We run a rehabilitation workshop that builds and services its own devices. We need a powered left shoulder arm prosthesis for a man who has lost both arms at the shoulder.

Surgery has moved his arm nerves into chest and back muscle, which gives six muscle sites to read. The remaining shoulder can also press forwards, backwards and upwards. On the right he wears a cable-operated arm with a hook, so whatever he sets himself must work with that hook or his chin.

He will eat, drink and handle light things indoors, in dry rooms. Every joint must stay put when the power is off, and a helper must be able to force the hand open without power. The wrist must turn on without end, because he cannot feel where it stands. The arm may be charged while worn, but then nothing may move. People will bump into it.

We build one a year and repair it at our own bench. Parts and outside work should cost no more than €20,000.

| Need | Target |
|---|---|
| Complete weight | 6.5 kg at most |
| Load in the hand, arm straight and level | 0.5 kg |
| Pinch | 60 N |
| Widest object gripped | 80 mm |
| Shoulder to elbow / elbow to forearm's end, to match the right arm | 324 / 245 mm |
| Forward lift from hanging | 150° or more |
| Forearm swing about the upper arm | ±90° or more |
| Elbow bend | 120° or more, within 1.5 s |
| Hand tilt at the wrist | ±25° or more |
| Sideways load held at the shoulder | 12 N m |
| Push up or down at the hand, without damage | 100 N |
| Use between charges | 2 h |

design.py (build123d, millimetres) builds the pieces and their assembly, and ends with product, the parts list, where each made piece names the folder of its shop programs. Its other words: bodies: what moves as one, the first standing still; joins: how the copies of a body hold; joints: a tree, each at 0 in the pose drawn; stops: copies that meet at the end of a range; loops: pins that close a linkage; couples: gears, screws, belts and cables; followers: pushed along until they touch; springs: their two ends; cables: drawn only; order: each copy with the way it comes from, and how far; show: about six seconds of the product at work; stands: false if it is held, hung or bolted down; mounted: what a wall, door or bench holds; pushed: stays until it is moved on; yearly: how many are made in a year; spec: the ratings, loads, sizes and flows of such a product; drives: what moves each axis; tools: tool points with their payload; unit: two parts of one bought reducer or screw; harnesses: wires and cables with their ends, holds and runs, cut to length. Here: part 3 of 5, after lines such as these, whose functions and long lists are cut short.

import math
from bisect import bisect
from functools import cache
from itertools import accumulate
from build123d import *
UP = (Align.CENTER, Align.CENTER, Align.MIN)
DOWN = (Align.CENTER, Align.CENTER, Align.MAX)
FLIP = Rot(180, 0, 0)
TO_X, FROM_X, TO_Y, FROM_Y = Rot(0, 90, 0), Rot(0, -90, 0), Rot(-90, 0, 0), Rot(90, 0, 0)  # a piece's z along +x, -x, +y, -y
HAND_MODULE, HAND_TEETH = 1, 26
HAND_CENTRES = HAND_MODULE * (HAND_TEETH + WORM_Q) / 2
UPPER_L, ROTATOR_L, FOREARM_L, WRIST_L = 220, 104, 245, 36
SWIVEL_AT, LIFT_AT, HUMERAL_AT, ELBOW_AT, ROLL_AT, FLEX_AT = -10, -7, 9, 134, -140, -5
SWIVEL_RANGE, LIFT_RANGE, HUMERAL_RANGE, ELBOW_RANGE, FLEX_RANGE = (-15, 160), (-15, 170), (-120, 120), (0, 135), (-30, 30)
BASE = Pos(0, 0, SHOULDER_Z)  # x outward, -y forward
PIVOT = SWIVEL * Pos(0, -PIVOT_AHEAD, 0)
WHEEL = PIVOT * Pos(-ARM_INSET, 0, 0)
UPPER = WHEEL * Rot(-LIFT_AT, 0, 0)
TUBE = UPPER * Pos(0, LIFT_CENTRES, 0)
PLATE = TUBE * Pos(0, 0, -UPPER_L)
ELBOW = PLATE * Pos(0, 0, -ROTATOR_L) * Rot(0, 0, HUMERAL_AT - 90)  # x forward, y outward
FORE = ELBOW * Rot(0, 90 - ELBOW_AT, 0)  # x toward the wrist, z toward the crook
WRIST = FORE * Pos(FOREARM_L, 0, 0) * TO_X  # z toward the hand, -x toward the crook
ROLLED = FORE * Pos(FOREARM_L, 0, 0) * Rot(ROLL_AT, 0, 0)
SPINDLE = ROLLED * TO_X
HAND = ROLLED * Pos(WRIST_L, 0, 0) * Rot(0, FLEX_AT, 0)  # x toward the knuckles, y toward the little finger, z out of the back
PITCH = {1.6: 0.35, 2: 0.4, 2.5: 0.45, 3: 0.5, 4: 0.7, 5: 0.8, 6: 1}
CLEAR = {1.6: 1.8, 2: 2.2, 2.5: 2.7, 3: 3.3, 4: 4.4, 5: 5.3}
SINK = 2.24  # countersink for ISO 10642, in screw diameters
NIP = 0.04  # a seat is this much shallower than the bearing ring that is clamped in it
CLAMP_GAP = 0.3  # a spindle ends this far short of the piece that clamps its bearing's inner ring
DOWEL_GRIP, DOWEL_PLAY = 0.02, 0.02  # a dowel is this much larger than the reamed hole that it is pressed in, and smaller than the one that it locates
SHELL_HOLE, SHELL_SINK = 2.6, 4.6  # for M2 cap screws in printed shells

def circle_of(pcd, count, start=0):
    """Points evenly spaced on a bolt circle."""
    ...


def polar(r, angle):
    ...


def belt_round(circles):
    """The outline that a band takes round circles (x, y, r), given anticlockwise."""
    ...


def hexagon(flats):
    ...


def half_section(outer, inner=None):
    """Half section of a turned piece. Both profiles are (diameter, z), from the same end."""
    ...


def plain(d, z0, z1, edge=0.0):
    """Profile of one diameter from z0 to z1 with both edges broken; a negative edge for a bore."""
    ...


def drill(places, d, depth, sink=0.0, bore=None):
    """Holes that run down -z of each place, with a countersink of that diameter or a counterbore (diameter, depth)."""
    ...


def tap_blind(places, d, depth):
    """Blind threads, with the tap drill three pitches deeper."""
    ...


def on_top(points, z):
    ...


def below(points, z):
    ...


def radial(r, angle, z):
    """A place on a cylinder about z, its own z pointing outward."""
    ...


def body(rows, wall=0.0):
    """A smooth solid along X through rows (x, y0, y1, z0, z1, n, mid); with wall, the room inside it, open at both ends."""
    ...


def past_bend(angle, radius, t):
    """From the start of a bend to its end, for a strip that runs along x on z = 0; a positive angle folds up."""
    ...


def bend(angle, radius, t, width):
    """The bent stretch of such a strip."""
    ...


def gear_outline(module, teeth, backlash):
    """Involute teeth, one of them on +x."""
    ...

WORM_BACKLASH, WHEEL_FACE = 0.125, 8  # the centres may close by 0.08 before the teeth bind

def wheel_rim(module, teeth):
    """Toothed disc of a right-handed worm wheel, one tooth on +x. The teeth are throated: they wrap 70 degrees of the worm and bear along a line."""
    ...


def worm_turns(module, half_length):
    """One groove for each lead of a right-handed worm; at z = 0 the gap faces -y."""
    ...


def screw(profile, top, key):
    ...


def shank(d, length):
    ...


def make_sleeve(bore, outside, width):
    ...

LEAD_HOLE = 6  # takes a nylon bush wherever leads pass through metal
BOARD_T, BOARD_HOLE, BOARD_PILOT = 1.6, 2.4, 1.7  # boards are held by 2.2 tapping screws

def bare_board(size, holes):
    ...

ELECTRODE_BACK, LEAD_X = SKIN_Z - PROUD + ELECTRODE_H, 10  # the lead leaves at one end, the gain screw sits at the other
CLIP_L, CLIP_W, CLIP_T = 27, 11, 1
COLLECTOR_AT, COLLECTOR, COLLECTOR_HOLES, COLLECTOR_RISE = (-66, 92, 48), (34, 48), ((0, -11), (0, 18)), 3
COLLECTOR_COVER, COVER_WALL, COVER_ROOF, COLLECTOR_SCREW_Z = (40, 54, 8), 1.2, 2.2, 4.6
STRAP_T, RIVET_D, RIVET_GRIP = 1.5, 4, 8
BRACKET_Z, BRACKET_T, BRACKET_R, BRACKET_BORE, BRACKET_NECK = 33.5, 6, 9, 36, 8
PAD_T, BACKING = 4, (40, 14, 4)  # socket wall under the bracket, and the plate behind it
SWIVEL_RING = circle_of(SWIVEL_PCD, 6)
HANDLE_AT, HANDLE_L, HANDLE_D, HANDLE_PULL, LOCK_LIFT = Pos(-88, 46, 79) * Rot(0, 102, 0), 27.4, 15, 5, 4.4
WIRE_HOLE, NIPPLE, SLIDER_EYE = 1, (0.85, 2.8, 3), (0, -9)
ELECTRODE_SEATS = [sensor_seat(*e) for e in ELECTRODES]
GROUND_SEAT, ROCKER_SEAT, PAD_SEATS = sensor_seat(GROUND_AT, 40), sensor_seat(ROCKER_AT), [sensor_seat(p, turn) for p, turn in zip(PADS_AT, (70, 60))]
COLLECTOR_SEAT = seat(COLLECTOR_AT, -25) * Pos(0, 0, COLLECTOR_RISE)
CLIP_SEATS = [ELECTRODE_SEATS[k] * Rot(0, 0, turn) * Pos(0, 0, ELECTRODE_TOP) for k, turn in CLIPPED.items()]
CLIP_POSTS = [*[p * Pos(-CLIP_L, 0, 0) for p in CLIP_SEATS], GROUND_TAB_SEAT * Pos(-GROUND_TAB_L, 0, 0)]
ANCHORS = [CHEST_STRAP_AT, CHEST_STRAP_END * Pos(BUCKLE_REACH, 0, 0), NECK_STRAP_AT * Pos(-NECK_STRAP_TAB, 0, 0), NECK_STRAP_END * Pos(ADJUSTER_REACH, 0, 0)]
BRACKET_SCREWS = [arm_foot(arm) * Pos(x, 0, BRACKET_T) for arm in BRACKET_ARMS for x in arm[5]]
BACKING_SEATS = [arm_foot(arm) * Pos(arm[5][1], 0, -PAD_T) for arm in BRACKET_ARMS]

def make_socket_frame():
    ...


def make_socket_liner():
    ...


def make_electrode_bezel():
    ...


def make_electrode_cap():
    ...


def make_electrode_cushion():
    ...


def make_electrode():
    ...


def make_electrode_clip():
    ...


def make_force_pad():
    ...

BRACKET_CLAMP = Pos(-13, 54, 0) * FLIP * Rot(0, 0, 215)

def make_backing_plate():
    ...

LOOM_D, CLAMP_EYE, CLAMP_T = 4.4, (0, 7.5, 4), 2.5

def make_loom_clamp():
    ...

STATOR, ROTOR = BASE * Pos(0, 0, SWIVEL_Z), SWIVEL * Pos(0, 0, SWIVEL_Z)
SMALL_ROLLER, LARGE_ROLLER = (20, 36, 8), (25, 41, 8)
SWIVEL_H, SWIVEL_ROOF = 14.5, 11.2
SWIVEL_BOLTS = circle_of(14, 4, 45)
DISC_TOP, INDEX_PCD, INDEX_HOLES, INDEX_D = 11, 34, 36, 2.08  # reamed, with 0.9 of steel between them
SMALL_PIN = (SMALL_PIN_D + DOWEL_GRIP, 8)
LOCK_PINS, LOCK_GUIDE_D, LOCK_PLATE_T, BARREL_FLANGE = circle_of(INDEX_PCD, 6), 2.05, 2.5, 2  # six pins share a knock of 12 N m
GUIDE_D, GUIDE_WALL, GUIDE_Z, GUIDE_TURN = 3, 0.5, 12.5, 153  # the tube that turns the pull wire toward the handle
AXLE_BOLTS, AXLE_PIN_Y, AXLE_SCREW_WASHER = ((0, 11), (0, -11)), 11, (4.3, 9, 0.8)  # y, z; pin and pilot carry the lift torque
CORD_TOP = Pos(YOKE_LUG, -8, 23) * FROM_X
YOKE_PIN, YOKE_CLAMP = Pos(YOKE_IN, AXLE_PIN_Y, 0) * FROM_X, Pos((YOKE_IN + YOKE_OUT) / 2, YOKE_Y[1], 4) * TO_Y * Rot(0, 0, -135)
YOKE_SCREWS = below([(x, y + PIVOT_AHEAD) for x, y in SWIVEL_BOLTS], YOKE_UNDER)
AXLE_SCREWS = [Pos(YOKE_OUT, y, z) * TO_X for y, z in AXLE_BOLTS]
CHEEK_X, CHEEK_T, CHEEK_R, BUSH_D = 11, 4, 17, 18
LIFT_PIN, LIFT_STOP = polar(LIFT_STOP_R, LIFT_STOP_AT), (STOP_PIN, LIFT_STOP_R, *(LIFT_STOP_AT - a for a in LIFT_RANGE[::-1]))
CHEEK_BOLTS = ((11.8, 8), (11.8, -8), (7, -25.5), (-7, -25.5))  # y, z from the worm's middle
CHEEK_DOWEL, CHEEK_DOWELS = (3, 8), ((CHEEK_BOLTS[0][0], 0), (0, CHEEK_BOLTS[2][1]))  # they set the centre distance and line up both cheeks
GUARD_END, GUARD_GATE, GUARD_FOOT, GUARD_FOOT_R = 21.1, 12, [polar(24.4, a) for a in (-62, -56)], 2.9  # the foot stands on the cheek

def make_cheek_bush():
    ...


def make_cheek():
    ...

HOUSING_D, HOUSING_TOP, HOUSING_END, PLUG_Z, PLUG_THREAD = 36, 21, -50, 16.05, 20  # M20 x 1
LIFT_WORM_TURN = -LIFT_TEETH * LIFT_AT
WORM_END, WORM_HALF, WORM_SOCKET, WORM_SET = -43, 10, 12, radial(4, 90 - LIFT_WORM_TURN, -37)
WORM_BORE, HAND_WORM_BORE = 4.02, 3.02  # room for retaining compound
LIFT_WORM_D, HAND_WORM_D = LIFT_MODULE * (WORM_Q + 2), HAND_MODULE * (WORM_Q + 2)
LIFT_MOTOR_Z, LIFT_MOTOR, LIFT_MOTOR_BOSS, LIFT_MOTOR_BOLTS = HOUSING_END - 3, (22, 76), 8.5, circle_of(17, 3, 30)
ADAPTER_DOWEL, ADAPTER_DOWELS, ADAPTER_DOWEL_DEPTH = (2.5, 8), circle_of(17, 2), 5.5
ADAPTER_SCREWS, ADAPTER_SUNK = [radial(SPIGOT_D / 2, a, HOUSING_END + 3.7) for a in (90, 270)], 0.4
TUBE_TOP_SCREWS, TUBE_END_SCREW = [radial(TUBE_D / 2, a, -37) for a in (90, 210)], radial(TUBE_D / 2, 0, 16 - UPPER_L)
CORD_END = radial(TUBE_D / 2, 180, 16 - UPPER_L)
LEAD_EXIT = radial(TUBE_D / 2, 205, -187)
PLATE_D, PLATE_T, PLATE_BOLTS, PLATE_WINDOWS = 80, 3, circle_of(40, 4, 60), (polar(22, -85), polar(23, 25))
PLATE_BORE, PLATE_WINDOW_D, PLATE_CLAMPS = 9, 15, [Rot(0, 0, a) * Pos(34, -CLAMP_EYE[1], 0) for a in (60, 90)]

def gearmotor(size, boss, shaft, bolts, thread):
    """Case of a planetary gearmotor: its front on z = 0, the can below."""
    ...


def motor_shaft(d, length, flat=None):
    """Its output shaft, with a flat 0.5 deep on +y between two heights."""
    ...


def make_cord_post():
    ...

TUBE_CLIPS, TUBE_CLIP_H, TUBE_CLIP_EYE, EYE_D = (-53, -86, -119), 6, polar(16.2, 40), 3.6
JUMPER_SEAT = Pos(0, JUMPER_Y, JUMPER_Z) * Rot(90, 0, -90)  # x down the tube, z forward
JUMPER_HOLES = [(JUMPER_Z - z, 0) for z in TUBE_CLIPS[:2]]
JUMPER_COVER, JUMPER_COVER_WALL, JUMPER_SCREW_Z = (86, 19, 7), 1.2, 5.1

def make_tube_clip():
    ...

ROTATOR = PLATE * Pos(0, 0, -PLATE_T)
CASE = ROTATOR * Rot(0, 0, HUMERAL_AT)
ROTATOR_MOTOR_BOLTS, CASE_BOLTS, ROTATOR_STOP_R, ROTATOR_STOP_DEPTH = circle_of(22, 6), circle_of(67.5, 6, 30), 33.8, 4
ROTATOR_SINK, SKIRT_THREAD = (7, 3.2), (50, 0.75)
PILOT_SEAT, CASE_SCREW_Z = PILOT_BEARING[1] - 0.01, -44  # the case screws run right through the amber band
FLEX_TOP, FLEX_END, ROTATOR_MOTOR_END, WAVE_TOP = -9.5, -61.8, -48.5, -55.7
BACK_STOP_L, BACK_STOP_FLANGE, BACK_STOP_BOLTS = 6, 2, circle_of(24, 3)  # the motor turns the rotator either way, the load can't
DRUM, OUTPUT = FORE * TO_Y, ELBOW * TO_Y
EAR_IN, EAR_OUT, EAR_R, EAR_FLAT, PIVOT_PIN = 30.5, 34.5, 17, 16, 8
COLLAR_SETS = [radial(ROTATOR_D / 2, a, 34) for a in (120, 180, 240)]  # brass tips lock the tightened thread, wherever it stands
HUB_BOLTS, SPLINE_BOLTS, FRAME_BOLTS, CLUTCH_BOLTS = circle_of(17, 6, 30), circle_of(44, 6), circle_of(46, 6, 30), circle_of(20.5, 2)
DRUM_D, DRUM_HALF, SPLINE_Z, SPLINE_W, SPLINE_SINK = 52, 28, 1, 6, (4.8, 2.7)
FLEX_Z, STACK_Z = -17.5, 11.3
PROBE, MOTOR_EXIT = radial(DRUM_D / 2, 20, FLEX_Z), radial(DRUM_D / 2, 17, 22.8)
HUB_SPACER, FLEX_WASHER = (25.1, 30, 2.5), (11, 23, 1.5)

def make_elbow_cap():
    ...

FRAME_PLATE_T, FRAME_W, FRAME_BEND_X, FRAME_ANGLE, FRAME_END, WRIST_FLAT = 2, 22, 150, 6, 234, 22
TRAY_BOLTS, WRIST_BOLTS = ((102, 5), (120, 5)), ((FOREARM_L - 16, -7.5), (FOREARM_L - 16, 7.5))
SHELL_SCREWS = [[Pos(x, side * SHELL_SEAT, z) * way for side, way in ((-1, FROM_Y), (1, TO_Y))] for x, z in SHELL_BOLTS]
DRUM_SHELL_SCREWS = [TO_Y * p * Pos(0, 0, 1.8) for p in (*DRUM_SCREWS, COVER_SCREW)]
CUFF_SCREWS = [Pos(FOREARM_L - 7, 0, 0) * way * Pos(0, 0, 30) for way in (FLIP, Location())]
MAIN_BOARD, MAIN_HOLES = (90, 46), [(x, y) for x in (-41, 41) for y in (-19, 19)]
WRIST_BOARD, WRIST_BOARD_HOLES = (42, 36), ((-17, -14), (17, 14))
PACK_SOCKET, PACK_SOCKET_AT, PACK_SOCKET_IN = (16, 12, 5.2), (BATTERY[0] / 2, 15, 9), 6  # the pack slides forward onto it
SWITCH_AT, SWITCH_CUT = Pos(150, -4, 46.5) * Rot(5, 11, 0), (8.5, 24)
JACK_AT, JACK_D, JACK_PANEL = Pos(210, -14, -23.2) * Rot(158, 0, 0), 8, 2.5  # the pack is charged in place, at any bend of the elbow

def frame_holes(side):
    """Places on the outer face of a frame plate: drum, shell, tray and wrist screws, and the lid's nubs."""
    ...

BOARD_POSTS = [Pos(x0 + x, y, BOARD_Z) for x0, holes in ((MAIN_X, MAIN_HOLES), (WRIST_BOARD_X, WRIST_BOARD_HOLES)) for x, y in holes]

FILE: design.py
def make_battery_socket():
    with BuildPart() as socket:
        with Locations((PACK_SOCKET[0] / 2 - PACK_SOCKET_IN, 0)):
            Box(*PACK_SOCKET)
        chamfer(socket.edges().group_by(Axis.X)[0], 1)
    return socket.part


def make_charge_socket():
    with BuildPart() as socket:
        revolve(half_section([*plain(6.5, -13, -8), *plain(JACK_D, -8, 0), *plain(10, 0, 2)]), Axis.Z)
        revolve(half_section(plain(5.6, -7.5, 2), plain(2, -7.5, 2)), Axis.Z, mode=Mode.SUBTRACT)
    return socket.part


def make_charge_socket_nut():
    with BuildPart() as nut:
        extrude(hexagon(13), 4)
        drill(on_top([(0, 0)], 4), JACK_D, 4)
    return nut.part


def make_main_switch():
    with BuildPart() as switch:
        Box(SWITCH_CUT[0] - 0.2, SWITCH_CUT[1] - 0.2, 9, align=DOWN)
        Box(SWITCH_CUT[0] + 2.5, SWITCH_CUT[1] + 3, 1.2, align=UP)
        with BuildSketch(Plane.YZ):
            Polygon((-10, 1.2), (10, 1.2), (10, 4), (0, 2), align=None)
        extrude(amount=3.5, both=True)
    return switch.part


def make_main_board():
    return bare_board(MAIN_BOARD, MAIN_HOLES)


def make_wrist_board():
    return bare_board(WRIST_BOARD, WRIST_BOARD_HOLES)


# ---------------------------------------------------------------- wrist rotator and coupling (z = 0 at the forearm's end)
WRIST_D, WRIST_FRONT, WRIST_REAR, WRIST_BEARING_Z, WRIST_PLATE_T = 54, -3, -20, -11, 2
WRIST_MODULE, WRIST_TEETH, PINION_TEETH, SPUR_BACKLASH = 0.5, 54, 18, 0.05
PINION_XY = (-WRIST_MODULE * (WRIST_TEETH + PINION_TEETH) / 2, 0)
GEAR_Z, PINION_Z, PINION_POCKET = (-16.5, -11.6), (-16.8, -12.8), (12, 18, 7.7)
PINION_HUB, PINION_SET = plain(7.5, -19.9, PINION_Z[0]), radial(3.5, 90, -18.35)
WRIST_BORE, WRIST_RING_D, SLIP_RING_HOLE, PINION_BORE, WRIST_GEAR_HUB = 31, 51, 9, 3.02, plain(24, GEAR_Z[1], WRIST_BEARING_Z)
WRIST_RING_BOLTS, GEAR_BOLTS, SLIP_RING_BOLTS = [polar(22, a) for a in (32, 148, 212, 328)], circle_of(14, 3), circle_of(18, 2, 90)
SMALL_MOTOR, SMALL_MOTOR_PCD, SMALL_BOSS = (16, 50), 13, 7
SMALL_MOTOR_BOLTS = circle_of(SMALL_MOTOR_PCD, 2, 90)
WRIST_MOTOR = WRIST * Pos(*PINION_XY, WRIST_REAR - WRIST_PLATE_T)
WRIST_SIDE_HOLES = [Pos(-z, side * WRIST_FLAT, x - FOREARM_L) * way for x, z in WRIST_BOLTS for side, way in ((-1, FROM_Y), (1, TO_Y))]
WRIST_SHELL_HOLES = [radial(WRIST_D / 2, a, -7) for a in (0, 180)]
COUPLING_THREAD, COUPLING_Z = 40, 6  # M40 x 1
DRIVE_PIN, DRIVE_PIN_XY, DRIVE_PIN_DEPTH = (3, 10), (13, 0), 3.5  # it stands so high that the nut's thread starts only when it is in its hole
PLUG_FLOOR, COAX_PIN, COAX_SOCKET = -2.5, (4, 7.5), (10, 9)  # the coaxial plug mates by itself, once the stem's spigot guides it
SPINDLE_END = WRIST_BEARING_Z + CLAMP_GAP
WRIST_SPINDLE_OUT = [(19, SPINDLE_END), (20, SPINDLE_END + 0.5), (20, WRIST_FRONT), (25, WRIST_FRONT), (25, 0), *plain(COUPLING_THREAD, 0, COUPLING_Z, 0.7)]
WRIST_SPINDLE_IN = [(8.05, SPINDLE_END), (8.05, PLUG_FLOOR), (14, PLUG_FLOOR), (14, 5.5), (15, COUPLING_Z)]
COUPLING_NUT_OUT = plain(46, 0.5, 11, 0.5)
COUPLING_NUT_IN = [(COUPLING_THREAD, 0.5), (COUPLING_THREAD, 7), (40.4, 7), (40.4, 9), (31, 9), (31, 11)]
CUFF_OUT, CUFF_IN = [(60, 0.5), (61, 1.5), (60, 22.5), (58.5, 24)], [(46.2, 0.5), (46.2, 14), (56, 24)]


def wrist_outline():
    with BuildSketch() as outline:
        Circle(WRIST_D / 2)
        Rectangle(WRIST_D, 2 * WRIST_FLAT, mode=Mode.INTERSECT)
    return outline.sketch


def pinion_pocket():
    with BuildSketch() as pocket:
        with Locations(PINION_XY):
            RectangleRounded(*PINION_POCKET[:2], 3.5)
    return pocket.sketch


def make_wrist_housing():
    with BuildPart() as housing:
        extrude(Pos(0, 0, WRIST_REAR) * wrist_outline(), WRIST_FRONT - WRIST_REAR)
        drill([Pos(0, 0, WRIST_FRONT)], WRIST_BORE, 20, bore=(SMALL_ROLLER[1], SMALL_ROLLER[2] - NIP))
        extrude(Pos(0, 0, WRIST_REAR) * pinion_pocket(), PINION_POCKET[2], mode=Mode.SUBTRACT)
        tap_blind([*on_top(WRIST_RING_BOLTS, WRIST_FRONT), *below(WRIST_RING_BOLTS, WRIST_REAR)], 2, 5)
        drill(WRIST_SIDE_HOLES, 3, 11)
        tap_blind(WRIST_SHELL_HOLES, 2.5, 6)
    return housing.part


def make_wrist_clamp_ring():
    with BuildPart() as ring:
        add(make_sleeve(WRIST_BORE, WRIST_RING_D, WRIST_PLATE_T))
        drill(on_top(WRIST_RING_BOLTS, WRIST_PLATE_T), CLEAR[2], WRIST_PLATE_T, SINK * 2)
    return ring.part


WRIST_MOTOR_BOLTS = [(PINION_XY[0] + x, y) for x, y in SMALL_MOTOR_BOLTS]


def make_wrist_motor_plate():
    with BuildPart() as plate:
        extrude(wrist_outline(), WRIST_PLATE_T)
        for points, d in (([(0, 0)], SLIP_RING_HOLE), ([PINION_XY], SMALL_BOSS), (WRIST_RING_BOLTS, CLEAR[2]), (WRIST_MOTOR_BOLTS, CLEAR[1.6]), (SLIP_RING_BOLTS, 2)):
            drill(on_top(points, WRIST_PLATE_T), d, WRIST_PLATE_T)
    return plate.part


def make_wrist_spindle():
    with BuildPart() as spindle:
        revolve(half_section(WRIST_SPINDLE_OUT, WRIST_SPINDLE_IN), Axis.Z)
        tap_blind(below(GEAR_BOLTS, SPINDLE_END), 2, 5.5)
        drill(on_top([DRIVE_PIN_XY], COUPLING_Z), 2.9, DRIVE_PIN_DEPTH + 1, bore=(3, DRIVE_PIN_DEPTH))
    return spindle.part


def make_wrist_gear():
    with BuildPart() as gear:
        extrude(Pos(0, 0, GEAR_Z[0]) * gear_outline(WRIST_MODULE, WRIST_TEETH, SPUR_BACKLASH), GEAR_Z[1] - GEAR_Z[0], dir=(0, 0, 1))
        revolve(half_section(WRIST_GEAR_HUB), Axis.Z)
        drill(below([(0, 0)], GEAR_Z[0]), 8.05, 6)
        drill(below(GEAR_BOLTS, GEAR_Z[0]), CLEAR[2], 6, SINK * 2)
    return gear.part


def make_wrist_pinion():
    with BuildPart() as pinion:
        extrude(Pos(0, 0, PINION_Z[0]) * gear_outline(WRIST_MODULE, PINION_TEETH, SPUR_BACKLASH), PINION_Z[1] - PINION_Z[0], dir=(0, 0, 1))
        revolve(half_section(PINION_HUB), Axis.Z)
        drill(on_top([(0, 0)], PINION_Z[1]), PINION_BORE, 8)
        drill([PINION_SET * Pos(0, 0, 0.5)], 2, 4)
    return pinion.part


@cache
def make_small_motor():
    return gearmotor(SMALL_MOTOR, SMALL_BOSS - 0.02, 3, SMALL_MOTOR_BOLTS, 1.6)


def make_wrist_motor_shaft():
    return motor_shaft(3, 9.2, (2, 9.2))


def make_slip_ring():
    with BuildPart() as capsule:
        Cylinder(6.2, 15, align=DOWN)
        with BuildSketch():
            SlotOverall(24, 12.4, rotation=90)
        extrude(amount=-2)
        drill([Location()], 8.06, 10)
        drill(on_top(SLIP_RING_BOLTS, 0), CLEAR[2], 2)
    return capsule.part


def make_slip_ring_rotor():
    (d, length), foot = COAX_PIN, PLUG_FLOOR - WRIST_REAR + WRIST_PLATE_T
    with BuildPart() as rotor:  # it ends in the four-pole coaxial plug
        revolve(half_section([*plain(8, -10, foot, 0.4), (d, foot), (d, foot + length - 1), (d / 2, foot + length)]), Axis.Z)
    return rotor.part


def make_coaxial_socket():
    with BuildPart() as socket:
        revolve(half_section(plain(COAX_SOCKET[0], 0, COAX_SOCKET[1], 0.3)), Axis.Z)
        drill([FLIP], COAX_PIN[0] + 0.04, COAX_PIN[1], COAX_PIN[0] + 1.5)
    return socket.part


def make_coupling_nut():
    with BuildPart() as nut:
        revolve(half_section(COUPLING_NUT_OUT, COUPLING_NUT_IN), Axis.Z)
    return nut.part


def make_wrist_cuff():
    with BuildPart() as cuff:
        revolve(half_section(CUFF_OUT, CUFF_IN), Axis.Z)
    return cuff.part


# ---------------------------------------------------------------- hand with wrist flexor (in HAND)
KNUCKLE, THUMB_PIVOT, GRIP_OPEN = (84, 6), (42, -22.5), 42  # x, z of the two axes
FLEX_SEAT = Plane(origin=(0, 0, HAND_CENTRES), x_dir=(0, -1, 0), z_dir=(-1, 0, 0)).location  # z along the worm, the wheel at -y
GRIP_TILT = 4  # lifts the grip motor over the thumb's post
GRIP_SEAT = Pos(KNUCKLE[0], 0, KNUCKLE[1]) * Rot(0, GRIP_TILT, 0) * Plane(origin=(0, 0, -HAND_CENTRES), x_dir=(0, -1, 0), z_dir=(1, 0, 0)).location
FLEX_DRIVE, GRIP_DRIVE = HAND * FLEX_SEAT, HAND * GRIP_SEAT
HEX, HAND_WHEEL_W, HAND_HALF, HAND_PLATE_T = 8, WHEEL_FACE * HAND_MODULE, 8.25, 2
HEX_HOLE, HEX_PRESS = HEX + 0.05, HEX + 0.09  # broached holes, and the seat that is pressed into them
CARRIER_Z, CARRIER_HALF, CARRIER_R, CARRIER_BORE = (-17, -11.5), 8.2, 5, 3.05
JOURNAL_D, POST_D, PIN_D, PIN_PLAY = 14, 8, 4, 0.1

HAND_WORM_HALF, HAND_WORM_TURN = 5, 180 - FLEX_AT * HAND_TEETH
HAND_WORM_SET = radial(3.5, 90 - HAND_WORM_TURN, -7.5)
HAND_WORM_OUT = [(7, CARRIER_Z[1] + 0.1), (7, -HAND_WORM_HALF), (9, -HAND_WORM_HALF), (HAND_WORM_D, 1 - HAND_WORM_HALF), (HAND_WORM_D, HAND_WORM_HALF - 1), (9, HAND_WORM_HALF)]
THRUST_BEARING, THRUST_WASHER_T, THRUST_BLOCK = (3, 8, 3.5), 1, (7, 5)  # a pinch presses the worm against them
THRUST_Z = HAND_WORM_HALF + THRUST_BEARING[2] + THRUST_BLOCK[1] / 2
CARRIER_BOLTS, THRUST_BOLTS, CARRIER_THREAD = ((1, -13.8), (-5, sum(CARRIER_Z) / 2)), ((0, THRUST_Z),), 4.6  # y, z from the worm's middle
# Shoulder screws in reamed holes, one to the carrier and one to the thrust block from each plate, set the centre distance of worm and wheel
FITTED_D, FITTED_L, FITTED_THREAD, FITTED_HEAD, FITTED_TAP, FITTED_DRILL = 3.5, 3, 3.7, (5.5, 1.5), 5.4, 6.1
FITTED_SEAT = (FITTED_D + DOWEL_PLAY, FITTED_L - HAND_PLATE_T + 0.2)
HEX_BUSH_OUT = [(16, 7.2), (16, 8.2), (JOURNAL_D - 0.05, 8.2), (JOURNAL_D - 0.05, 10), (JOURNAL_D - 0.6, 10.25)]
# Safety clutch: a disc spring presses the grip wheel onto a 20 degree cone, so that the hand can be prised open without power.
# Cone and spring slip at 0.15 x 1840 N x 31.6 mm = 8.7 N m; the nut is set to that torque, and thread-locked
CONE_D, CONE_ANGLE, SLIP_THREAD, SLIP_SPRING, SLIP_SPRING_H = 20, 20, (12, 0.75), (12.2, 25, 1.5), 1.8  # the spring is 2.05 high when free
SLIP_NUT_Z, SLIP_NUT_FLATS = HAND_WHEEL_W / 2 + SLIP_SPRING_H, 16
GRIP_WHEEL_IN, HUB_CONE = ([(CONE_D - 2 * rise * math.tan(math.radians(CONE_ANGLE)), rise - HAND_WHEEL_W / 2) for rise in (0, length)] for length in (HAND_WHEEL_W, HAND_WHEEL_W - 1))
SLIP_HUB_OUT = [(CONE_D, 0.05 - HEX_BUSH_OUT[0][1]), *HUB_CONE, (11, HUB_CONE[1][1]), (11, 4.2), (SLIP_THREAD[0], 4.2), (SLIP_THREAD[0], 9.7), (11, 10.2)]
SLIP_NUT_OUT, SLIP_NUT_IN = [*plain(18, SLIP_NUT_Z, HEX_BUSH_OUT[1][1]), *HEX_BUSH_OUT[2:]], plain(SLIP_THREAD[0], SLIP_NUT_Z, HEX_BUSH_OUT[-1][1])
STEM_OUT = [(13.2, PLUG_FLOOR + 0.5), (13.95, PLUG_FLOOR + 0.9), (13.95, COUPLING_Z), (37, COUPLING_Z), (37, 9), (22, 9), (22, WRIST_L + 8)]
STEM_LUG, STEM_R, STEM_FORK_Z, STEM_BORE = (4.05, 7.15), 8, 21, (7.5, 20)
STEM_NECK = (round(Vector(THRUST_Z + THRUST_BLOCK[1] / 2, THRUST_BLOCK[0] / 2 - HAND_CENTRES).rotate(Axis.Z, -FLEX_RANGE[0]).Y, 2), WRIST_L - 11)
STEM_WIRE = Pos(0, STEM_LUG[1], 15) * TO_Y
STEM_PLUG_ROOM = (COAX_SOCKET[0] + 0.1, COAX_SOCKET[1])
FLEX_PIN = (3, 20)  # across both plates; it meets the stem's lugs at full flexion, and the flexor's thrust block meets their necks at full extension
FLEX_STOP = tuple(Vector(-13.5, -STEM_R - FLEX_PIN[0] / 2).rotate(Axis.Z, FLEX_RANGE[1]))[:2]
FINGER_AXLE_Y = (-40, 14.5)
CORE_T, CORE_W, CORE_HUB, CORE_Y = 3, 8, 8, (-36.5, -18.4, 14)  # y: the ulnar face of the index, middle and outer core
TONGUES, TONGUE_ROOT, TONGUE_TIP = ((37, -17), (39, -9), (34, -9)), 5.5, 3  # length and angle of each; half widths
TONGUE_SCREW, DIGIT_WALL, DIGIT_SINK, DIGIT_PLAY = 4, 2.1, 5.2, 0.1
GRIP_PIN, CORE_TAIL = (3, 24), 18  # the tail of the outer core lies level on this pin when the hand is wide open
GRIP_STOP = (KNUCKLE[0] - CORE_TAIL + 1, KNUCKLE[1] - (CORE_W + GRIP_PIN[0]) / 2)
CRANK, CRANK_ANGLE, LEVER_ANGLE, LINK_Y, LINK_T = 12, 255, 117, -21.7, 2
THUMB_CORE_Y, THUMB_CORE_ANGLE, THUMB_CORE_L, THUMB_BALL = -24, -14, 29, (-27, 15)
THUMB_NECK, THUMB_NECK_W, THUMB_BEND = 9, 10, (18, 7.5)  # the thumb's tongue is bent outward, along the thumb
THUMB_POST_OUT = [(POST_D - 0.6, -10.25), (POST_D + 0.05, -9.5), (POST_D + 0.05, 27.1), (11, 27.1), (11, 28.6)]
THUMB_EYE, THUMB_SPACER_L = 10, 13.65  # the spacer is pressed into the core, and is its bearing on the post
THUMB_SPACER_OUT = [*plain(11.5, -THUMB_SPACER_L, 0), *plain(THUMB_EYE + 0.04, 0, CORE_T - 0.3), (THUMB_EYE - 0.3, CORE_T)]
LINK_PIN_OUT = [(3.6, -5.4), (PIN_D + 0.05, -5), (PIN_D + 0.05, 0), (6, 0), (6, 1)]
PALM_BOLTS = ((26, 11), (56, 11), (26, -9), (60, -11))
PALM_SEAT, PALM_TIE = 13.25, Pos(66, -39, KNUCKLE[1] + 2)
PALM = ((-13, -26.5, 26.5, -26.5, 26.5, (2, 2), 0), (-6, -28.9, 28.9, -28.9, 28.9, (2, 2), 0), (2, -29.4, 29.4, -29, 29.5, (2, 2), 0), (16, -33, 29.4, -28, 30, (2.2, 2.2), 0),
        (38, -41, 30, -32, 30, (2.6, 2.6), 1), (64, -46.5, 31, -27.5, 30, (3, 3), 3), (76, -48, 31, -25, 26.5, (3, 3), 3), (86, -45, 29, -23.8, 15, (3, 3.2), -1),
        (94, -34, 25, -22.2, 1, (3, 3.5), -8), (100, -21, 18, -19, -5.5, (3, 3.5), -12.5))
PALM_T, ROLL_R, ROLL_Y = 1.7, 17, (-50, 32)
INDEX = ((88, -37.4, 6, 10.3), (104, -38, 2, 10), (119, -38, -7, 9.5), (130, -36.8, -22, 8.6), (135, -35, -35, 7.6))  # x, y, z, radius
MIDDLE = ((88, -17, 7, 9.7), (106, -18, 6, 9.6), (123, -19, -1, 9.2), (133, -19.4, -18, 8.4), (135, -19, -35, 7.6))
RING = ((88, 2.4, 7, 9.2), (106, 1.3, 6, 9), (122, 0.2, 1, 8.8), (131, -1.2, -7, 8), (135, -2.4, -16, 7.3))
LITTLE = ((88, 20.6, 6, 8.4), (104, 19.6, 6, 8.2), (116, 18, 3, 7.8), (123, 16.5, -2, 7.2), (127, 15, -9, 6.7))
THUMB = ((44, -27.5, -22.5, 13.6), (57, -31.5, -24.5, 13), (71, -36, -30, 11.8), (86, -37, -38, 11), (102, -35, -44, 10), (117, -32, -44, 8.8))
SLEEVE_T, THUMB_SLEEVE_X = 1, 72  # silicone on the three digits that pinch
COMB, COMB_SPINE, COMB_PITCH = (140, 33, 3.7), 10, 4
COMB_AT = Pos(125.9, -40.5, -37.9) * Rot(0, -26.6, 0) * Rot(18, 0, 0) * Plane(origin=(0, 0, 0), x_dir=(0, 1, 0), z_dir=(1, 0, 0)).location

CRANK_PIN = tuple(a + b for a, b in zip(KNUCKLE, polar(CRANK, CRANK_ANGLE)))
LEVER_PIN = tuple(a + b for a, b in zip(THUMB_PIVOT, polar(CRANK, LEVER_ANGLE)))
LINK_L, LINK_ANGLE = math.dist(CRANK_PIN, LEVER_PIN), math.degrees(math.atan2(CRANK_PIN[1] - LEVER_PIN[1], CRANK_PIN[0] - LEVER_PIN[0]))


def across(point, y):
    """The place of a flat piece across the hand: its x and y are the hand's x and z, its z points to the thumb's side."""
    return Pos(point[0], y, point[1]) * FROM_Y


def stem_outline():
    with BuildSketch() as lug:
        with BuildLine():
            Polyline((STEM_R, WRIST_L), (STEM_R, 9), (STEM_NECK[0], 9), STEM_NECK, (-STEM_R, WRIST_L))
            ThreePointArc((-STEM_R, WRIST_L), (0, WRIST_L + STEM_R), (STEM_R, WRIST_L))
        make_face()
    return lug.sketch


def make_wrist_stem():
    with BuildPart() as stem:
        revolve(half_section(STEM_OUT[:5]), Axis.Z)
        extrude(Plane.XZ * stem_outline(), STEM_LUG[1], both=True)
        with Locations((0, 0, STEM_FORK_Z)):
            Box(20, 2 * STEM_LUG[0], 30, align=UP, mode=Mode.SUBTRACT)
        extrude(Plane.XZ * Pos(0, WRIST_L) * Rot(0, 0, 90) * hexagon(HEX_HOLE), 8, both=True, mode=Mode.SUBTRACT)
        drill(below([(0, 0)], STEM_OUT[0][1]), *STEM_BORE, bore=STEM_PLUG_ROOM)
        drill([STEM_WIRE], LEAD_HOLE, STEM_LUG[1])
        drill(on_top([DRIVE_PIN_XY], 9), 3.1, 3)
    return stem.part


def make_hand_wheel():
    with BuildPart() as wheel:
        add(wheel_rim(HAND_MODULE, HAND_TEETH))
        extrude(hexagon(HEX_HOLE), HAND_WHEEL_W, both=True, mode=Mode.SUBTRACT)
    return wheel.part


def make_grip_wheel():
    with BuildPart() as wheel:
        add(wheel_rim(HAND_MODULE, HAND_TEETH))
        revolve(half_section(GRIP_WHEEL_IN), Axis.Z, mode=Mode.SUBTRACT)
    return wheel.part


def make_slip_hub():
    with BuildPart() as hub:
        revolve(half_section(SLIP_HUB_OUT), Axis.Z)
        extrude(hexagon(HEX_HOLE), 12, both=True, mode=Mode.SUBTRACT)
    return hub.part


def make_slip_nut():
    with BuildPart() as nut:  # also the axle's journal on this side
        revolve(half_section(SLIP_NUT_OUT, SLIP_NUT_IN), Axis.Z)
        Box(20, SLIP_NUT_FLATS, 30, mode=Mode.INTERSECT)
    return nut.part


@cache
def make_hand_worm():
    with BuildPart() as worm:
        revolve(half_section(HAND_WORM_OUT), Axis.Z)
        for groove in worm_turns(HAND_MODULE, HAND_WORM_HALF):
            add(groove, mode=Mode.SUBTRACT)
        drill([Pos(0, 0, 7)], HAND_WORM_BORE, 20)
        drill([HAND_WORM_SET], 2, 3.5)
    return worm.part


def make_hand_motor_shaft():
    return motor_shaft(3, 30, (7.5, 11.5))


def side_holes(points):
    return [Pos(side * HAND_HALF, y, z) * way for side, way in ((-1, FROM_X), (1, TO_X)) for y, z in points]


def fitted_holes(points):
    """Seats and threads for shoulder screws from both sides."""
    drill(side_holes(points), 2.5, FITTED_TAP, bore=FITTED_SEAT)
    drill(side_holes(points), 2.5 - PITCH[2.5], FITTED_DRILL)


@cache
def make_fitted_screw():
    d, height = FITTED_HEAD
    return screw([*shank(2.5, FITTED_L + FITTED_THREAD), (2.5, -FITTED_L), *plain(FITTED_D, -FITTED_L, 0), (d, 0), (d, height - 0.3), (d - 0.6, height)], height, 1.5)


def carrier_outline():
    with BuildSketch() as outline:
        Rectangle(2 * HAND_HALF, 2 * CARRIER_HALF)
        fillet(outline.vertices().group_by(Axis.Y)[-1], CARRIER_R)
    return outline.sketch


@cache
def make_worm_carrier():
    rear, front = CARRIER_Z
    with BuildPart() as carrier:
        extrude(Pos(0, 0, rear) * carrier_outline(), front - rear)
        drill(below([(0, 0)], rear), CARRIER_BORE, front - rear, bore=(SMALL_BOSS, 1.6))
        drill(below(SMALL_MOTOR_BOLTS, rear), CLEAR[1.6], front - rear)
        tap_blind(side_holes(CARRIER_BOLTS[:1]), 2.5, CARRIER_THREAD)
        fitted_holes(CARRIER_BOLTS[1:])
    return carrier.part


@cache
def make_thrust_block():
    with BuildPart() as block:
        with Locations((0, 0, THRUST_Z)):
            Box(2 * HAND_HALF, *THRUST_BLOCK)
            Hole(CARRIER_BORE / 2)
        fitted_holes(THRUST_BOLTS)
    return block.part


@cache
def make_thrust_shaft_washer():
    (bore, outside, width), t = THRUST_BEARING, THRUST_WASHER_T
    with BuildPart() as washer:  # the ring of balls is a ridge on this washer
        revolve(half_section([*plain(outside, 0, t), *plain(outside - 1, t, width - t - 0.02)], [*plain(bore + 0.02, 0, t), *plain(bore + 1, t, width - t - 0.02)]), Axis.Z)
    return washer.part


def make_thrust_housing_washer():
    return make_sleeve(THRUST_BEARING[0] + 0.2, THRUST_BEARING[1], THRUST_WASHER_T)


HAND_PLATE_BOLTS = [tuple((place * Pos(0, y, z)).position)[::2] for place in (FLEX_SEAT, GRIP_SEAT) for y, z in (*CARRIER_BOLTS, *THRUST_BOLTS)]
PLAIN_BOLTS, FITTED_BOLTS = HAND_PLATE_BOLTS[::3], [p for k, p in enumerate(HAND_PLATE_BOLTS) if k % 3]


def hand_plate_outline():
    with BuildSketch() as outline:
        add(belt_round([(*FLEX_STOP, 3.5), (*THUMB_PIVOT, 5.8), (*HAND_PLATE_BOLTS[5], 3.3), (*KNUCKLE, 10), (*HAND_PLATE_BOLTS[0], 3.3), (*HAND_PLATE_BOLTS[2], 3.3)]))
        with Locations((37, 1.5)):
            SlotOverall(48, 10, mode=Mode.SUBTRACT)
    return outline.sketch


@cache
def make_hand_plate():
    with BuildPart() as plate:
        extrude(hand_plate_outline(), HAND_PLATE_T, dir=(0, 0, 1))
        for points, d in (([(0, 0), KNUCKLE], JOURNAL_D), ([THUMB_PIVOT], POST_D), (PLAIN_BOLTS, CLEAR[2.5]), (FITTED_BOLTS, FITTED_SEAT[0]), (PALM_BOLTS, 2),
                          ([FLEX_STOP, GRIP_STOP], FLEX_PIN[0] - DOWEL_GRIP)):
            drill(on_top(points, HAND_PLATE_T), d, HAND_PLATE_T)
    return plate.part


@cache
def make_hex_bush():
    with BuildPart() as bush:
        revolve(half_section(HEX_BUSH_OUT), Axis.Z)
        extrude(hexagon(HEX_HOLE), 12, mode=Mode.SUBTRACT)
    return bush.part


FLEXOR_AXLE_L, FINGER_AXLE_L = 2 * (HAND_HALF + HAND_PLATE_T), FINGER_AXLE_Y[1] - FINGER_AXLE_Y[0]


def make_flexor_axle():
    with BuildPart() as axle:  # its seat is pressed through the wheel and both lugs, so that the hand has no play; the ends lead it in
        extrude(hexagon(HEX), FLEXOR_AXLE_L / 2, both=True)
        extrude(hexagon(HEX_PRESS), STEM_LUG[1], both=True)
    return axle.part


def make_finger_axle():
    with BuildPart() as axle:
        extrude(hexagon(HEX), FINGER_AXLE_L)
    return axle.part


def tongue(length, grown=0.0):
    return belt_round([(0, 0, TONGUE_ROOT + grown), (length, 0, TONGUE_TIP + grown)])


def tongue_screw(place, length):
    """The tapped hole of the tongue that lies along x at a place, z outward."""
    return place * Pos(length - TONGUE_SCREW, 0, CORE_T)


def core_outline(finger, *arms):
    """A hub with a tongue and arms, each (length, angle)."""
    with BuildSketch() as outline:
        Circle(CORE_HUB)
        if finger:
            add(tongue(finger[0]), rotation=finger[1])
        for length, angle in arms:
            with Locations(polar(length / 2, angle)):
                SlotCenterToCenter(length, CORE_W, rotation=angle)
    return outline.sketch


FINGER_CORE, CRANK_CORE, STOP_CORE = TONGUES[:1], (TONGUES[1], (CRANK, CRANK_ANGLE)), (TONGUES[2], (CORE_TAIL, 180 - GRIP_OPEN))
OVER = Pos(0, 0, CORE_T) * FLIP  # for the tongues whose screw comes from the little finger's side
FINGER_TONGUES = [(across(KNUCKLE, y) * Rot(0, 0, angle) * side, length) for y, (length, angle), side in zip(CORE_Y, TONGUES, (Location(), OVER, OVER))]
THUMB_CORE_AT, THUMB_LEVER = across(THUMB_PIVOT, THUMB_CORE_Y) * Rot(0, 0, THUMB_CORE_ANGLE), (CRANK, LEVER_ANGLE - THUMB_CORE_ANGLE)
THUMB_BENT = Pos(THUMB_NECK, 0) * past_bend(*THUMB_BEND, CORE_T)
THUMB_TONGUE = (THUMB_CORE_AT * THUMB_BENT * OVER, THUMB_CORE_L)


def core_screw(outline):
    length, angle = outline[0]
    return tongue_screw(Rot(0, 0, angle), length)


def hex_core(outline):
    with BuildPart() as core:
        extrude(core_outline(*outline), CORE_T)
        extrude(hexagon(HEX_HOLE), CORE_T, mode=Mode.SUBTRACT)
        drill([core_screw(outline)], 2.5, CORE_T)
    return core.part


def make_finger_core():
    return hex_core(FINGER_CORE)


def make_stop_core():
    return hex_core(STOP_CORE)


def make_crank_core():
    with BuildPart() as core:
        add(hex_core(CRANK_CORE))
        drill(on_top([polar(CRANK, CRANK_ANGLE)], CORE_T), PIN_D, CORE_T)
    return core.part


def thumb_hub():
    """The thumb's core up to its bend."""
    with BuildSketch() as hub:
        add(core_outline(None, THUMB_LEVER))
        Rectangle(THUMB_NECK, THUMB_NECK_W, align=(Align.MIN, Align.CENTER))
    return hub.sketch


def thumb_tongue(grown=0.0):
    root, tip = THUMB_NECK_W / 2 + grown, TONGUE_TIP + grown
    with BuildSketch() as flat:
        with BuildLine():
            Polyline((THUMB_CORE_L, tip), (0, root), (0, -root), (THUMB_CORE_L, -tip))
            ThreePointArc((THUMB_CORE_L, -tip), (THUMB_CORE_L + tip, 0), (THUMB_CORE_L, tip))
        make_face()
    return flat.sketch


def make_thumb_core():
    with BuildPart() as core:
        extrude(thumb_hub(), CORE_T)
        add(Pos(THUMB_NECK, 0) * bend(*THUMB_BEND, CORE_T, THUMB_NECK_W))
        extrude(THUMB_BENT * thumb_tongue(), CORE_T)
        drill(on_top([(0, 0)], CORE_T), THUMB_EYE, CORE_T)
        drill(on_top([polar(*THUMB_LEVER)], CORE_T), PIN_D, CORE_T)
        drill([tongue_screw(THUMB_BENT, THUMB_CORE_L)], 2.5, CORE_T)
    return core.part


LINK_AT = across(LEVER_PIN, LINK_Y) * Rot(0, 0, LINK_ANGLE)
LINK_KEYHOLE, KEYHOLE_D = (round(math.dist(LEVER_PIN, HAND_PLATE_BOLTS[4]), 1), 0), 3  # a key reaches the grip drive's screw through the link


def link_outline():
    return belt_round([(0, 0, CORE_W / 2), (LINK_L, 0, CORE_W / 2)])


def make_thumb_link():
    with BuildPart() as link:
        extrude(link_outline(), LINK_T, dir=(0, 0, 1))
        drill(on_top([(0, 0), (LINK_L, 0)], LINK_T), PIN_D + PIN_PLAY, LINK_T)
        drill(on_top([LINK_KEYHOLE], LINK_T), KEYHOLE_D, LINK_T)
    return link.part


def make_link_pin():
    with BuildPart() as pin:
        revolve(half_section(LINK_PIN_OUT), Axis.Z)
    return pin.part


def make_thumb_post():
    with BuildPart() as post:
        revolve(half_section(THUMB_POST_OUT), Axis.Z)
    return post.part


def make_thumb_spacer():
    with BuildPart() as spacer:
        revolve(half_section(THUMB_SPACER_OUT, plain(POST_D + PIN_PLAY, -THUMB_SPACER_L, CORE_T)), Axis.Z)
    return spacer.part


def digit(rows, grown=0.0):
    """A finger through rows (x, y, z, radius), with a round tip."""
    path, last = Edge.make_spline([Vector(r[:3]) for r in rows]), len(rows) - 1
    rings = []
    for k in range(15):
        row, part = divmod(k * last / 14, 1)
        radius = rows[int(row)][3] * (1 - part) + rows[min(int(row) + 1, last)][3] * part + grown
        rings.append((path.position_at(k / 14), path.tangent_at(k / 14), radius))
    tip, way, radius = rings[-1]
    rings += [(tip + way * rise, way, r) for r, rise in (polar(radius, a) for a in (24, 46, 65, 81))]
    return Solid.make_loft([Wire.make_circle(r, Plane(origin=at, x_dir=way.cross(Vector(0, 1, 0)) * -1, z_dir=way)) for at, way, r in rings])


def tongue_slot(place, length, outline):
    """The slot for a tongue, and the counterbore of its screw."""
    extrude(place * Pos(0, 0, CORE_T / 2) * outline, CORE_T / 2 + DIGIT_PLAY, both=True, mode=Mode.SUBTRACT)
    drill([tongue_screw(place, length) * Pos(0, 0, DIGIT_WALL + 15)], CLEAR[2.5] + 0.2, 15 + DIGIT_WALL + CORE_T + 1, bore=(DIGIT_SINK, 15))


def finger_root(place, length):
    """Hollows a finger's root for the knuckle roll and its core."""
    with Locations(across(KNUCKLE, 0)):
        Cylinder(ROLL_R + 0.5, 120, mode=Mode.SUBTRACT)
    tongue_slot(place, length, tongue(length, grown=DIGIT_PLAY))


def pinching_finger(rows, core):
    with BuildPart() as finger:
        add(digit(rows, -SLEEVE_T))
        finger_root(*core)
    return finger.part


def finger_sleeve(rows):
    with BuildPart() as sleeve:
        add(digit(rows))
        with Locations(across(KNUCKLE, 0)):
            Cylinder(ROLL_R + 1, 120, mode=Mode.SUBTRACT)
        add(digit(rows, -SLEEVE_T), mode=Mode.SUBTRACT)
    return sleeve.part


def make_index_finger():
    return pinching_finger(INDEX, FINGER_TONGUES[0])


def make_middle_finger():
    return pinching_finger(MIDDLE, FINGER_TONGUES[1])


def make_index_sleeve():
    return finger_sleeve(INDEX)


def make_middle_sleeve():
    return finger_sleeve(MIDDLE)


def make_thumb_sleeve():
    with BuildPart() as sleeve:
        add(digit(THUMB))
        split(bisect_by=Plane.YZ.offset(THUMB_SLEEVE_X), keep=Keep.TOP)
        add(digit(THUMB, -SLEEVE_T), mode=Mode.SUBTRACT)
    return sleeve.part


def make_outer_fingers():
    place, length = FINGER_TONGUES[2]
    with BuildPart() as fingers:
        add(digit(RING))
        extrude(place * tongue(length, 2), 7, both=True)  # web between the two
        add(digit(LITTLE))
        finger_root(place, length)
    return fingers.part


THUMB_LINE = across(THUMB_PIVOT, THUMB_BALL[0]) * Rot(0, 0, THUMB_CORE_ANGLE)  # x along the core's neck


def make_thumb():
    with BuildPart() as thumb:
        with Locations(THUMB_LINE * Rot(0, 0, 180)):
            Sphere(THUMB_BALL[1])
        add(digit(THUMB))
        split(bisect_by=Plane.YZ.offset(THUMB_SLEEVE_X), keep=Keep.BOTTOM)
        add(digit(THUMB, -SLEEVE_T))
        with BuildSketch(Plane(THUMB_LINE).offset(2)):  # room for post, lever and link
            Polygon((12.6, -5.6), (12.6, 6.6), (18, 9), (18, 20), (-20, 20), (-20, -8.5), (6, -8.5), align=None)
        extrude(amount=-20, mode=Mode.SUBTRACT)
        tongue_slot(*THUMB_TONGUE, thumb_tongue(DIGIT_PLAY))
    return thumb.part


PALM_SCREWS = [Pos(x, PALM_SEAT, z) * TO_Y for x, z in PALM_BOLTS]


def knuckle_roll(wall):
    r, half = ROLL_R - wall, (ROLL_Y[1] - ROLL_Y[0]) / 2 - wall
    with BuildPart() as roll:
        with BuildSketch(Plane.XZ) as barrel:
            with BuildLine():
                Polyline((r - 0.6, half), (0, half), (0, -half), (r - 0.6, -half))
                ThreePointArc((r - 0.6, -half), (r, 0), (r - 0.6, half))
            make_face()
            fillet(barrel.vertices().group_by(Axis.X)[-1], 8 - wall)
        revolve(axis=Axis.Z)
    return across(KNUCKLE, sum(ROLL_Y) / 2) * Rot(0, 0, 200) * roll.part


@cache
def palm_skin():
    with BuildPart() as skin:
        add(body(PALM))
        add(knuckle_roll(0))
        with BuildPart(mode=Mode.SUBTRACT):  # the room inside, less its bosses
            add(body(PALM[:-2], PALM_T))
            add(knuckle_roll(PALM_T))
            with Locations((70, 0, -18.5)):  # for the grip's thrust block
                Box(27.5, 24.4, 13.6, align=(Align.MIN, Align.CENTER, Align.MIN))
                Box(26.2, 24.4, 20.1, align=(Align.MIN, Align.CENTER, Align.MIN))
            with Locations((70, 0, -20.8)):  # for its worm
                Box(19, 21.5, 5, align=(Align.MIN, Align.CENTER, Align.MIN))
            with Locations((80, LINK_Y, -10.6)):  # for the crank
                Box(14, 8, 10.4, align=(Align.MIN, Align.CENTER, Align.MIN))
            drill([p * Pos(0, 0, 25) for p in PALM_SCREWS], 8, 25 + PALM_SEAT - HAND_HALF - HAND_PLATE_T)
            with Locations(PALM_TIE * Pos(0, -6, -10)):
                Box(8, 20, 40, align=UP, mode=Mode.SUBTRACT)
        drill([p * Pos(0, 0, 25) for p in PALM_SCREWS], SHELL_HOLE, 30, bore=(SHELL_SINK, 25))
        drill([PALM_TIE * Pos(0, 0, 25)], BOARD_HOLE, 27, bore=(4.6, 25))
        drill([PALM_TIE], BOARD_PILOT, 8)
        for y, (_, angle) in zip(CORE_Y, TONGUES):  # slots in which the cores swing
            with BuildSketch(Plane(across(KNUCKLE, y + 0.5))):
                Polygon((0, 0), polar(24, angle - 21), polar(28, angle + GRIP_OPEN / 2), polar(24, angle + GRIP_OPEN + 20), align=None)
            extrude(amount=CORE_T + 1, mode=Mode.SUBTRACT)
        with Locations(THUMB_LINE * Rot(0, 0, 90)):
            Sphere(THUMB_BALL[1] + 0.7, mode=Mode.SUBTRACT)
        drill([THUMB_LINE * Rot(0, -THUMB_BEND[0], 0) * FROM_X], 2 * THUMB_BALL[1] + 0.6, 62)
    return skin.part


def make_back_shell():
    with BuildPart() as shell:
        add(palm_skin())
        split(bisect_by=Plane.XY.offset(KNUCKLE[1]), keep=Keep.TOP)
    return shell.part


def make_palm_shell():
    with BuildPart() as shell:
        add(palm_skin())
        split(bisect_by=Plane.XY.offset(KNUCKLE[1]), keep=Keep.BOTTOM)
    return shell.part


def make_comb():
    with BuildPart() as comb:
        with BuildSketch():
            RectangleRounded(*COMB[:2], 3)
            with Locations((0, -COMB_SPINE)):
                with GridLocations(COMB_PITCH, 0, 33, 1):
                    Rectangle(1.8, COMB[1], mode=Mode.SUBTRACT)
        extrude(amount=COMB[2] / 2, both=True)
    return comb.part


# ---------------------------------------------------------------- places of the fasteners and small parts
def within(frame, places, lift=0):
    return [frame * p * Pos(0, 0, lift) for p in places]


BRACKET, HANDLE, LOCK, AXLE = BASE * Pos(0, 0, BRACKET_Z), BASE * HANDLE_AT, STATOR * Pos(0, 0, SWIVEL_H), WHEEL * TO_X
LIFT_WORM = TUBE * Rot(0, 0, LIFT_WORM_TURN)
GUIDE = LOCK * Pos(0, 0, GUIDE_Z) * Rot(0, 0, GUIDE_TURN)
CHEEKS = [UPPER * Pos(x, 0, 0) * TO_X * Rot(0, 0, 90) for x in (CHEEK_X, -CHEEK_X - CHEEK_T)]
FRAME_PLATES = {-1: DRUM * Pos(0, 0, -DRUM_HALF - FRAME_PLATE_T), 1: DRUM * Pos(0, 0, DRUM_HALF)}
FLEXOR, KNUCKLES = ROLLED * Pos(WRIST_L, 0, 0) * FROM_Y, HAND * across(KNUCKLE, 0)
HAND_DRIVES = (FLEX_DRIVE, GRIP_DRIVE)
HAND_WORMS, GRIP_WHEEL = [p * Rot(0, 0, HAND_WORM_TURN) for p in HAND_DRIVES], KNUCKLES * Rot(0, 0, FLEX_AT - GRIP_TILT)
PINION = WRIST * Pos(*PINION_XY) * Rot(0, 0, 90)
MAGNET, BACK_STOP = (30, 36, 2), ROTATOR * Pos(0, 0, ROTATOR_MOTOR_END) * FLIP
INLINE = [PLATE * Rot(0, 0, 160) * Pos(r, 0, 4) * TO_Y * Rot(0, 0, -90) for r in (31, 22)]  # plug pairs of the two upper-arm motors
LOOM_CLAMPS = [BRACKET * BRACKET_CLAMP, PIVOT * YOKE_CLAMP, *within(PLATE, PLATE_CLAMPS)]
WRIST_PLATE_Z = WRIST_REAR - WRIST_PLATE_T
AT = {
    "Strap rivet": within(BASE, ANCHORS, STRAP_T),
    "Electrode bezel": within(BASE, ELECTRODE_SEATS),
    "Electrode cap": within(BASE, ELECTRODE_SEATS),
    "Electrode cushion": within(BASE, ELECTRODE_SEATS, ELECTRODE_BACK),
    "Electrode": within(BASE, ELECTRODE_SEATS, ELECTRODE_BACK),
    "Electrode clip": within(BASE, CLIP_SEATS),
    "Electrode screw": within(BASE, CLIP_SEATS, CLIP_T),
    "Clip screw": within(BASE, CLIP_POSTS, CLIP_T),
    "Force pad": within(BASE, PAD_SEATS),
    "Collector screw": within(BASE * COLLECTOR_SEAT, on_top(COLLECTOR_HOLES, COLLECTOR_SCREW_Z)),
    "Backing plate": within(BASE, BACKING_SEATS, -BACKING[2]),
    "Bracket screw": within(BASE, BRACKET_SCREWS),
    "Wire nipple": [HANDLE * Pos(*SLIDER_EYE, HANDLE_PULL) * FLIP, LOCK * Pos(0, 0, NIPPLE[2]) * FLIP],
    "Loom clamp": LOOM_CLAMPS,
    "Clamp screw": within(Location(), LOOM_CLAMPS, CLAMP_T),
    "Swivel screw": within(LOCK, on_top(SWIVEL_RING, BARREL_FLANGE)),
    "Lock pin": within(LOCK, on_top(LOCK_PINS, LOCK_PLATE_T - SMALL_PIN[1])),
    "Index disc screw": within(ROTOR, on_top(SWIVEL_BOLTS, DISC_TOP)),
    "Yoke screw": within(PIVOT, YOKE_SCREWS),
    "Axle screw washer": within(PIVOT, AXLE_SCREWS),
    "Axle screw": within(PIVOT, AXLE_SCREWS, AXLE_SCREW_WASHER[2]),
    "Lift stop pin": [CHEEKS[0] * Pos(*LIFT_PIN, CHEEK_T) * FLIP, CHEEKS[1] * Pos(*LIFT_PIN)],
    "Cord post": [PIVOT * CORD_TOP, TUBE * CORD_END],
    "Cheek bush": [UPPER * way * Pos(0, 0, CHEEK_X) for way in (TO_X, FROM_X)],
    "Cheek screw": [TUBE * Pos(0, y, z) * way * Pos(0, 0, CHEEK_X + CHEEK_T) for way in (TO_X, FROM_X) for y, z in CHEEK_BOLTS],
    "Guard screw": [UPPER * Pos(0, *GUARD_FOOT[1]) * way * Pos(0, 0, CHEEK_X + CHEEK_T) for way in (TO_X, FROM_X)],

    "Cheek dowel": [TUBE * Pos(0, y, z) * way * Pos(0, 0, CHEEK_X + CHEEK_T - CHEEK_DOWEL[1]) for way in (TO_X, FROM_X) for y, z in CHEEK_DOWELS],
    "Lift motor screw": within(TUBE, on_top(LIFT_MOTOR_BOLTS, HOUSING_END)),
    "Lift worm set screw": [LIFT_WORM * WORM_SET],
    "Adapter dowel": within(TUBE, on_top(ADAPTER_DOWELS, LIFT_MOTOR_Z)),
    "Adapter screw": within(TUBE, ADAPTER_SCREWS, -ADAPTER_SUNK),
    "Tube screw": within(TUBE, [*TUBE_TOP_SCREWS, TUBE_END_SCREW]),
    "Lead bush": [TUBE * LEAD_EXIT, DRUM * MOTOR_EXIT, SPINDLE * STEM_WIRE],
    "Tube clip": [TUBE * Pos(0, 0, z) for z in TUBE_CLIPS],
    "Jumper screw": within(TUBE * JUMPER_SEAT, on_top(JUMPER_HOLES, JUMPER_SCREW_Z)),
    "Mounting screw": within(PLATE, on_top(PLATE_BOLTS, 0)),
    "Rotator motor screw": within(ROTATOR, on_top(ROTATOR_MOTOR_BOLTS, -ROTATOR_SINK[1])),
    "Case screw": within(CASE, below(CASE_BOLTS, CASE_SCREW_Z)),
    "Collar set screw": within(ELBOW, COLLAR_SETS),
    "Ear screw": within(OUTPUT, below(HUB_BOLTS, -EAR_OUT)),
    "Elbow cap": [OUTPUT * Rot(0, turn, 0) * Pos(0, 0, EAR_IN + 0.1) for turn in (0, 180)],
    "Flexspline screw": within(OUTPUT, on_top(HUB_BOLTS, FLEX_Z + 3 + FLEX_WASHER[2])),
    "Wave generator set screw": [DRUM * radial(6.5, 0, SPLINE_Z + 8)],
    "Spline screw": within(DRUM, on_top(SPLINE_BOLTS, DRUM_HALF - SPLINE_SINK[1])),
    "Clutch screw": within(DRUM, on_top(CLUTCH_BOLTS, DRUM_HALF)),
    "Rotator clutch screw": within(BACK_STOP, on_top(BACK_STOP_BOLTS, BACK_STOP_FLANGE)),
    "Frame screw": [FRAME_PLATES[side] * p for side in (-1, 1) for p in frame_holes(side)[0]],
    "Tray screw": [FRAME_PLATES[side] * p for side in (-1, 1) for p in frame_holes(side)[2]],
    "Wrist screw": [FRAME_PLATES[side] * p for side in (-1, 1) for p in frame_holes(side)[3]],
    "Shell screw": within(FORE, [p for pair in SHELL_SCREWS for p in pair]),
    "Skin screw": within(FORE, [*DRUM_SHELL_SCREWS, *CUFF_SCREWS]),
    "Board screw": within(FORE, BOARD_POSTS, BOARD_T),
    "Clamp ring screw": within(WRIST, on_top(WRIST_RING_BOLTS, WRIST_FRONT + WRIST_PLATE_T)),
    "Motor plate screw": within(WRIST, below(WRIST_RING_BOLTS, WRIST_PLATE_Z)),
    "Slip ring screw": within(WRIST, below(SLIP_RING_BOLTS, WRIST_PLATE_Z - 2)),
    "Wrist gear screw": within(SPINDLE, below(GEAR_BOLTS, GEAR_Z[0])),
    "Wrist motor screw": within(WRIST, on_top(WRIST_MOTOR_BOLTS, WRIST_REAR)),
    "Pinion set screw": [PINION * PINION_SET],
    "Hand motor screw": [drive * p for drive in HAND_DRIVES for p in on_top(SMALL_MOTOR_BOLTS, CARRIER_Z[1])],
    "Hand worm set screw": [worm * HAND_WORM_SET for worm in HAND_WORMS],
    "Hex bush": [FLEXOR, FLEXOR * FLIP, KNUCKLES * FLIP],
    **{name: [HAND * across(p, 0) * way * Pos(0, 0, HAND_HALF + HAND_PLATE_T) for way in (Location(), FLIP) for p in points]
       for name, points in (("Carrier screw", PLAIN_BOLTS), ("Fitted screw", FITTED_BOLTS))},
    "Digit screw": within(HAND, [tongue_screw(*t) for t in (THUMB_TONGUE, *FINGER_TONGUES)], DIGIT_WALL),
    "Link pin": [HAND * across(CRANK_PIN, LINK_Y - LINK_T - 0.1), HAND * across(LEVER_PIN, LINK_Y + 0.1) * FLIP],
    "Palm screw": within(HAND, PALM_SCREWS),
    "Palm tie screw": [HAND * PALM_TIE],
}

if __name__ == "__main__":
    bezel, electrode, electrode_clip, force_pad = make_electrode_bezel(), make_electrode(), make_electrode_clip(), make_force_pad()
    electrode_cap, cushion = make_electrode_cap(), make_electrode_cushion()
    backing_plate, loom_clamp, cord_post, cheek, cheek_bush = make_backing_plate(), make_loom_clamp(), make_cord_post(), make_cheek(), make_cheek_bush()
    tube_clip, elbow_cap, hand_motor_shaft, link_pin = make_tube_clip(), make_elbow_cap(), make_hand_motor_shaft(), make_link_pin()
    assembly = Compound(children=[
        BASE * make_socket_frame(),  # Socket frame-1
        BASE * make_socket_liner(),  # Socket liner-1
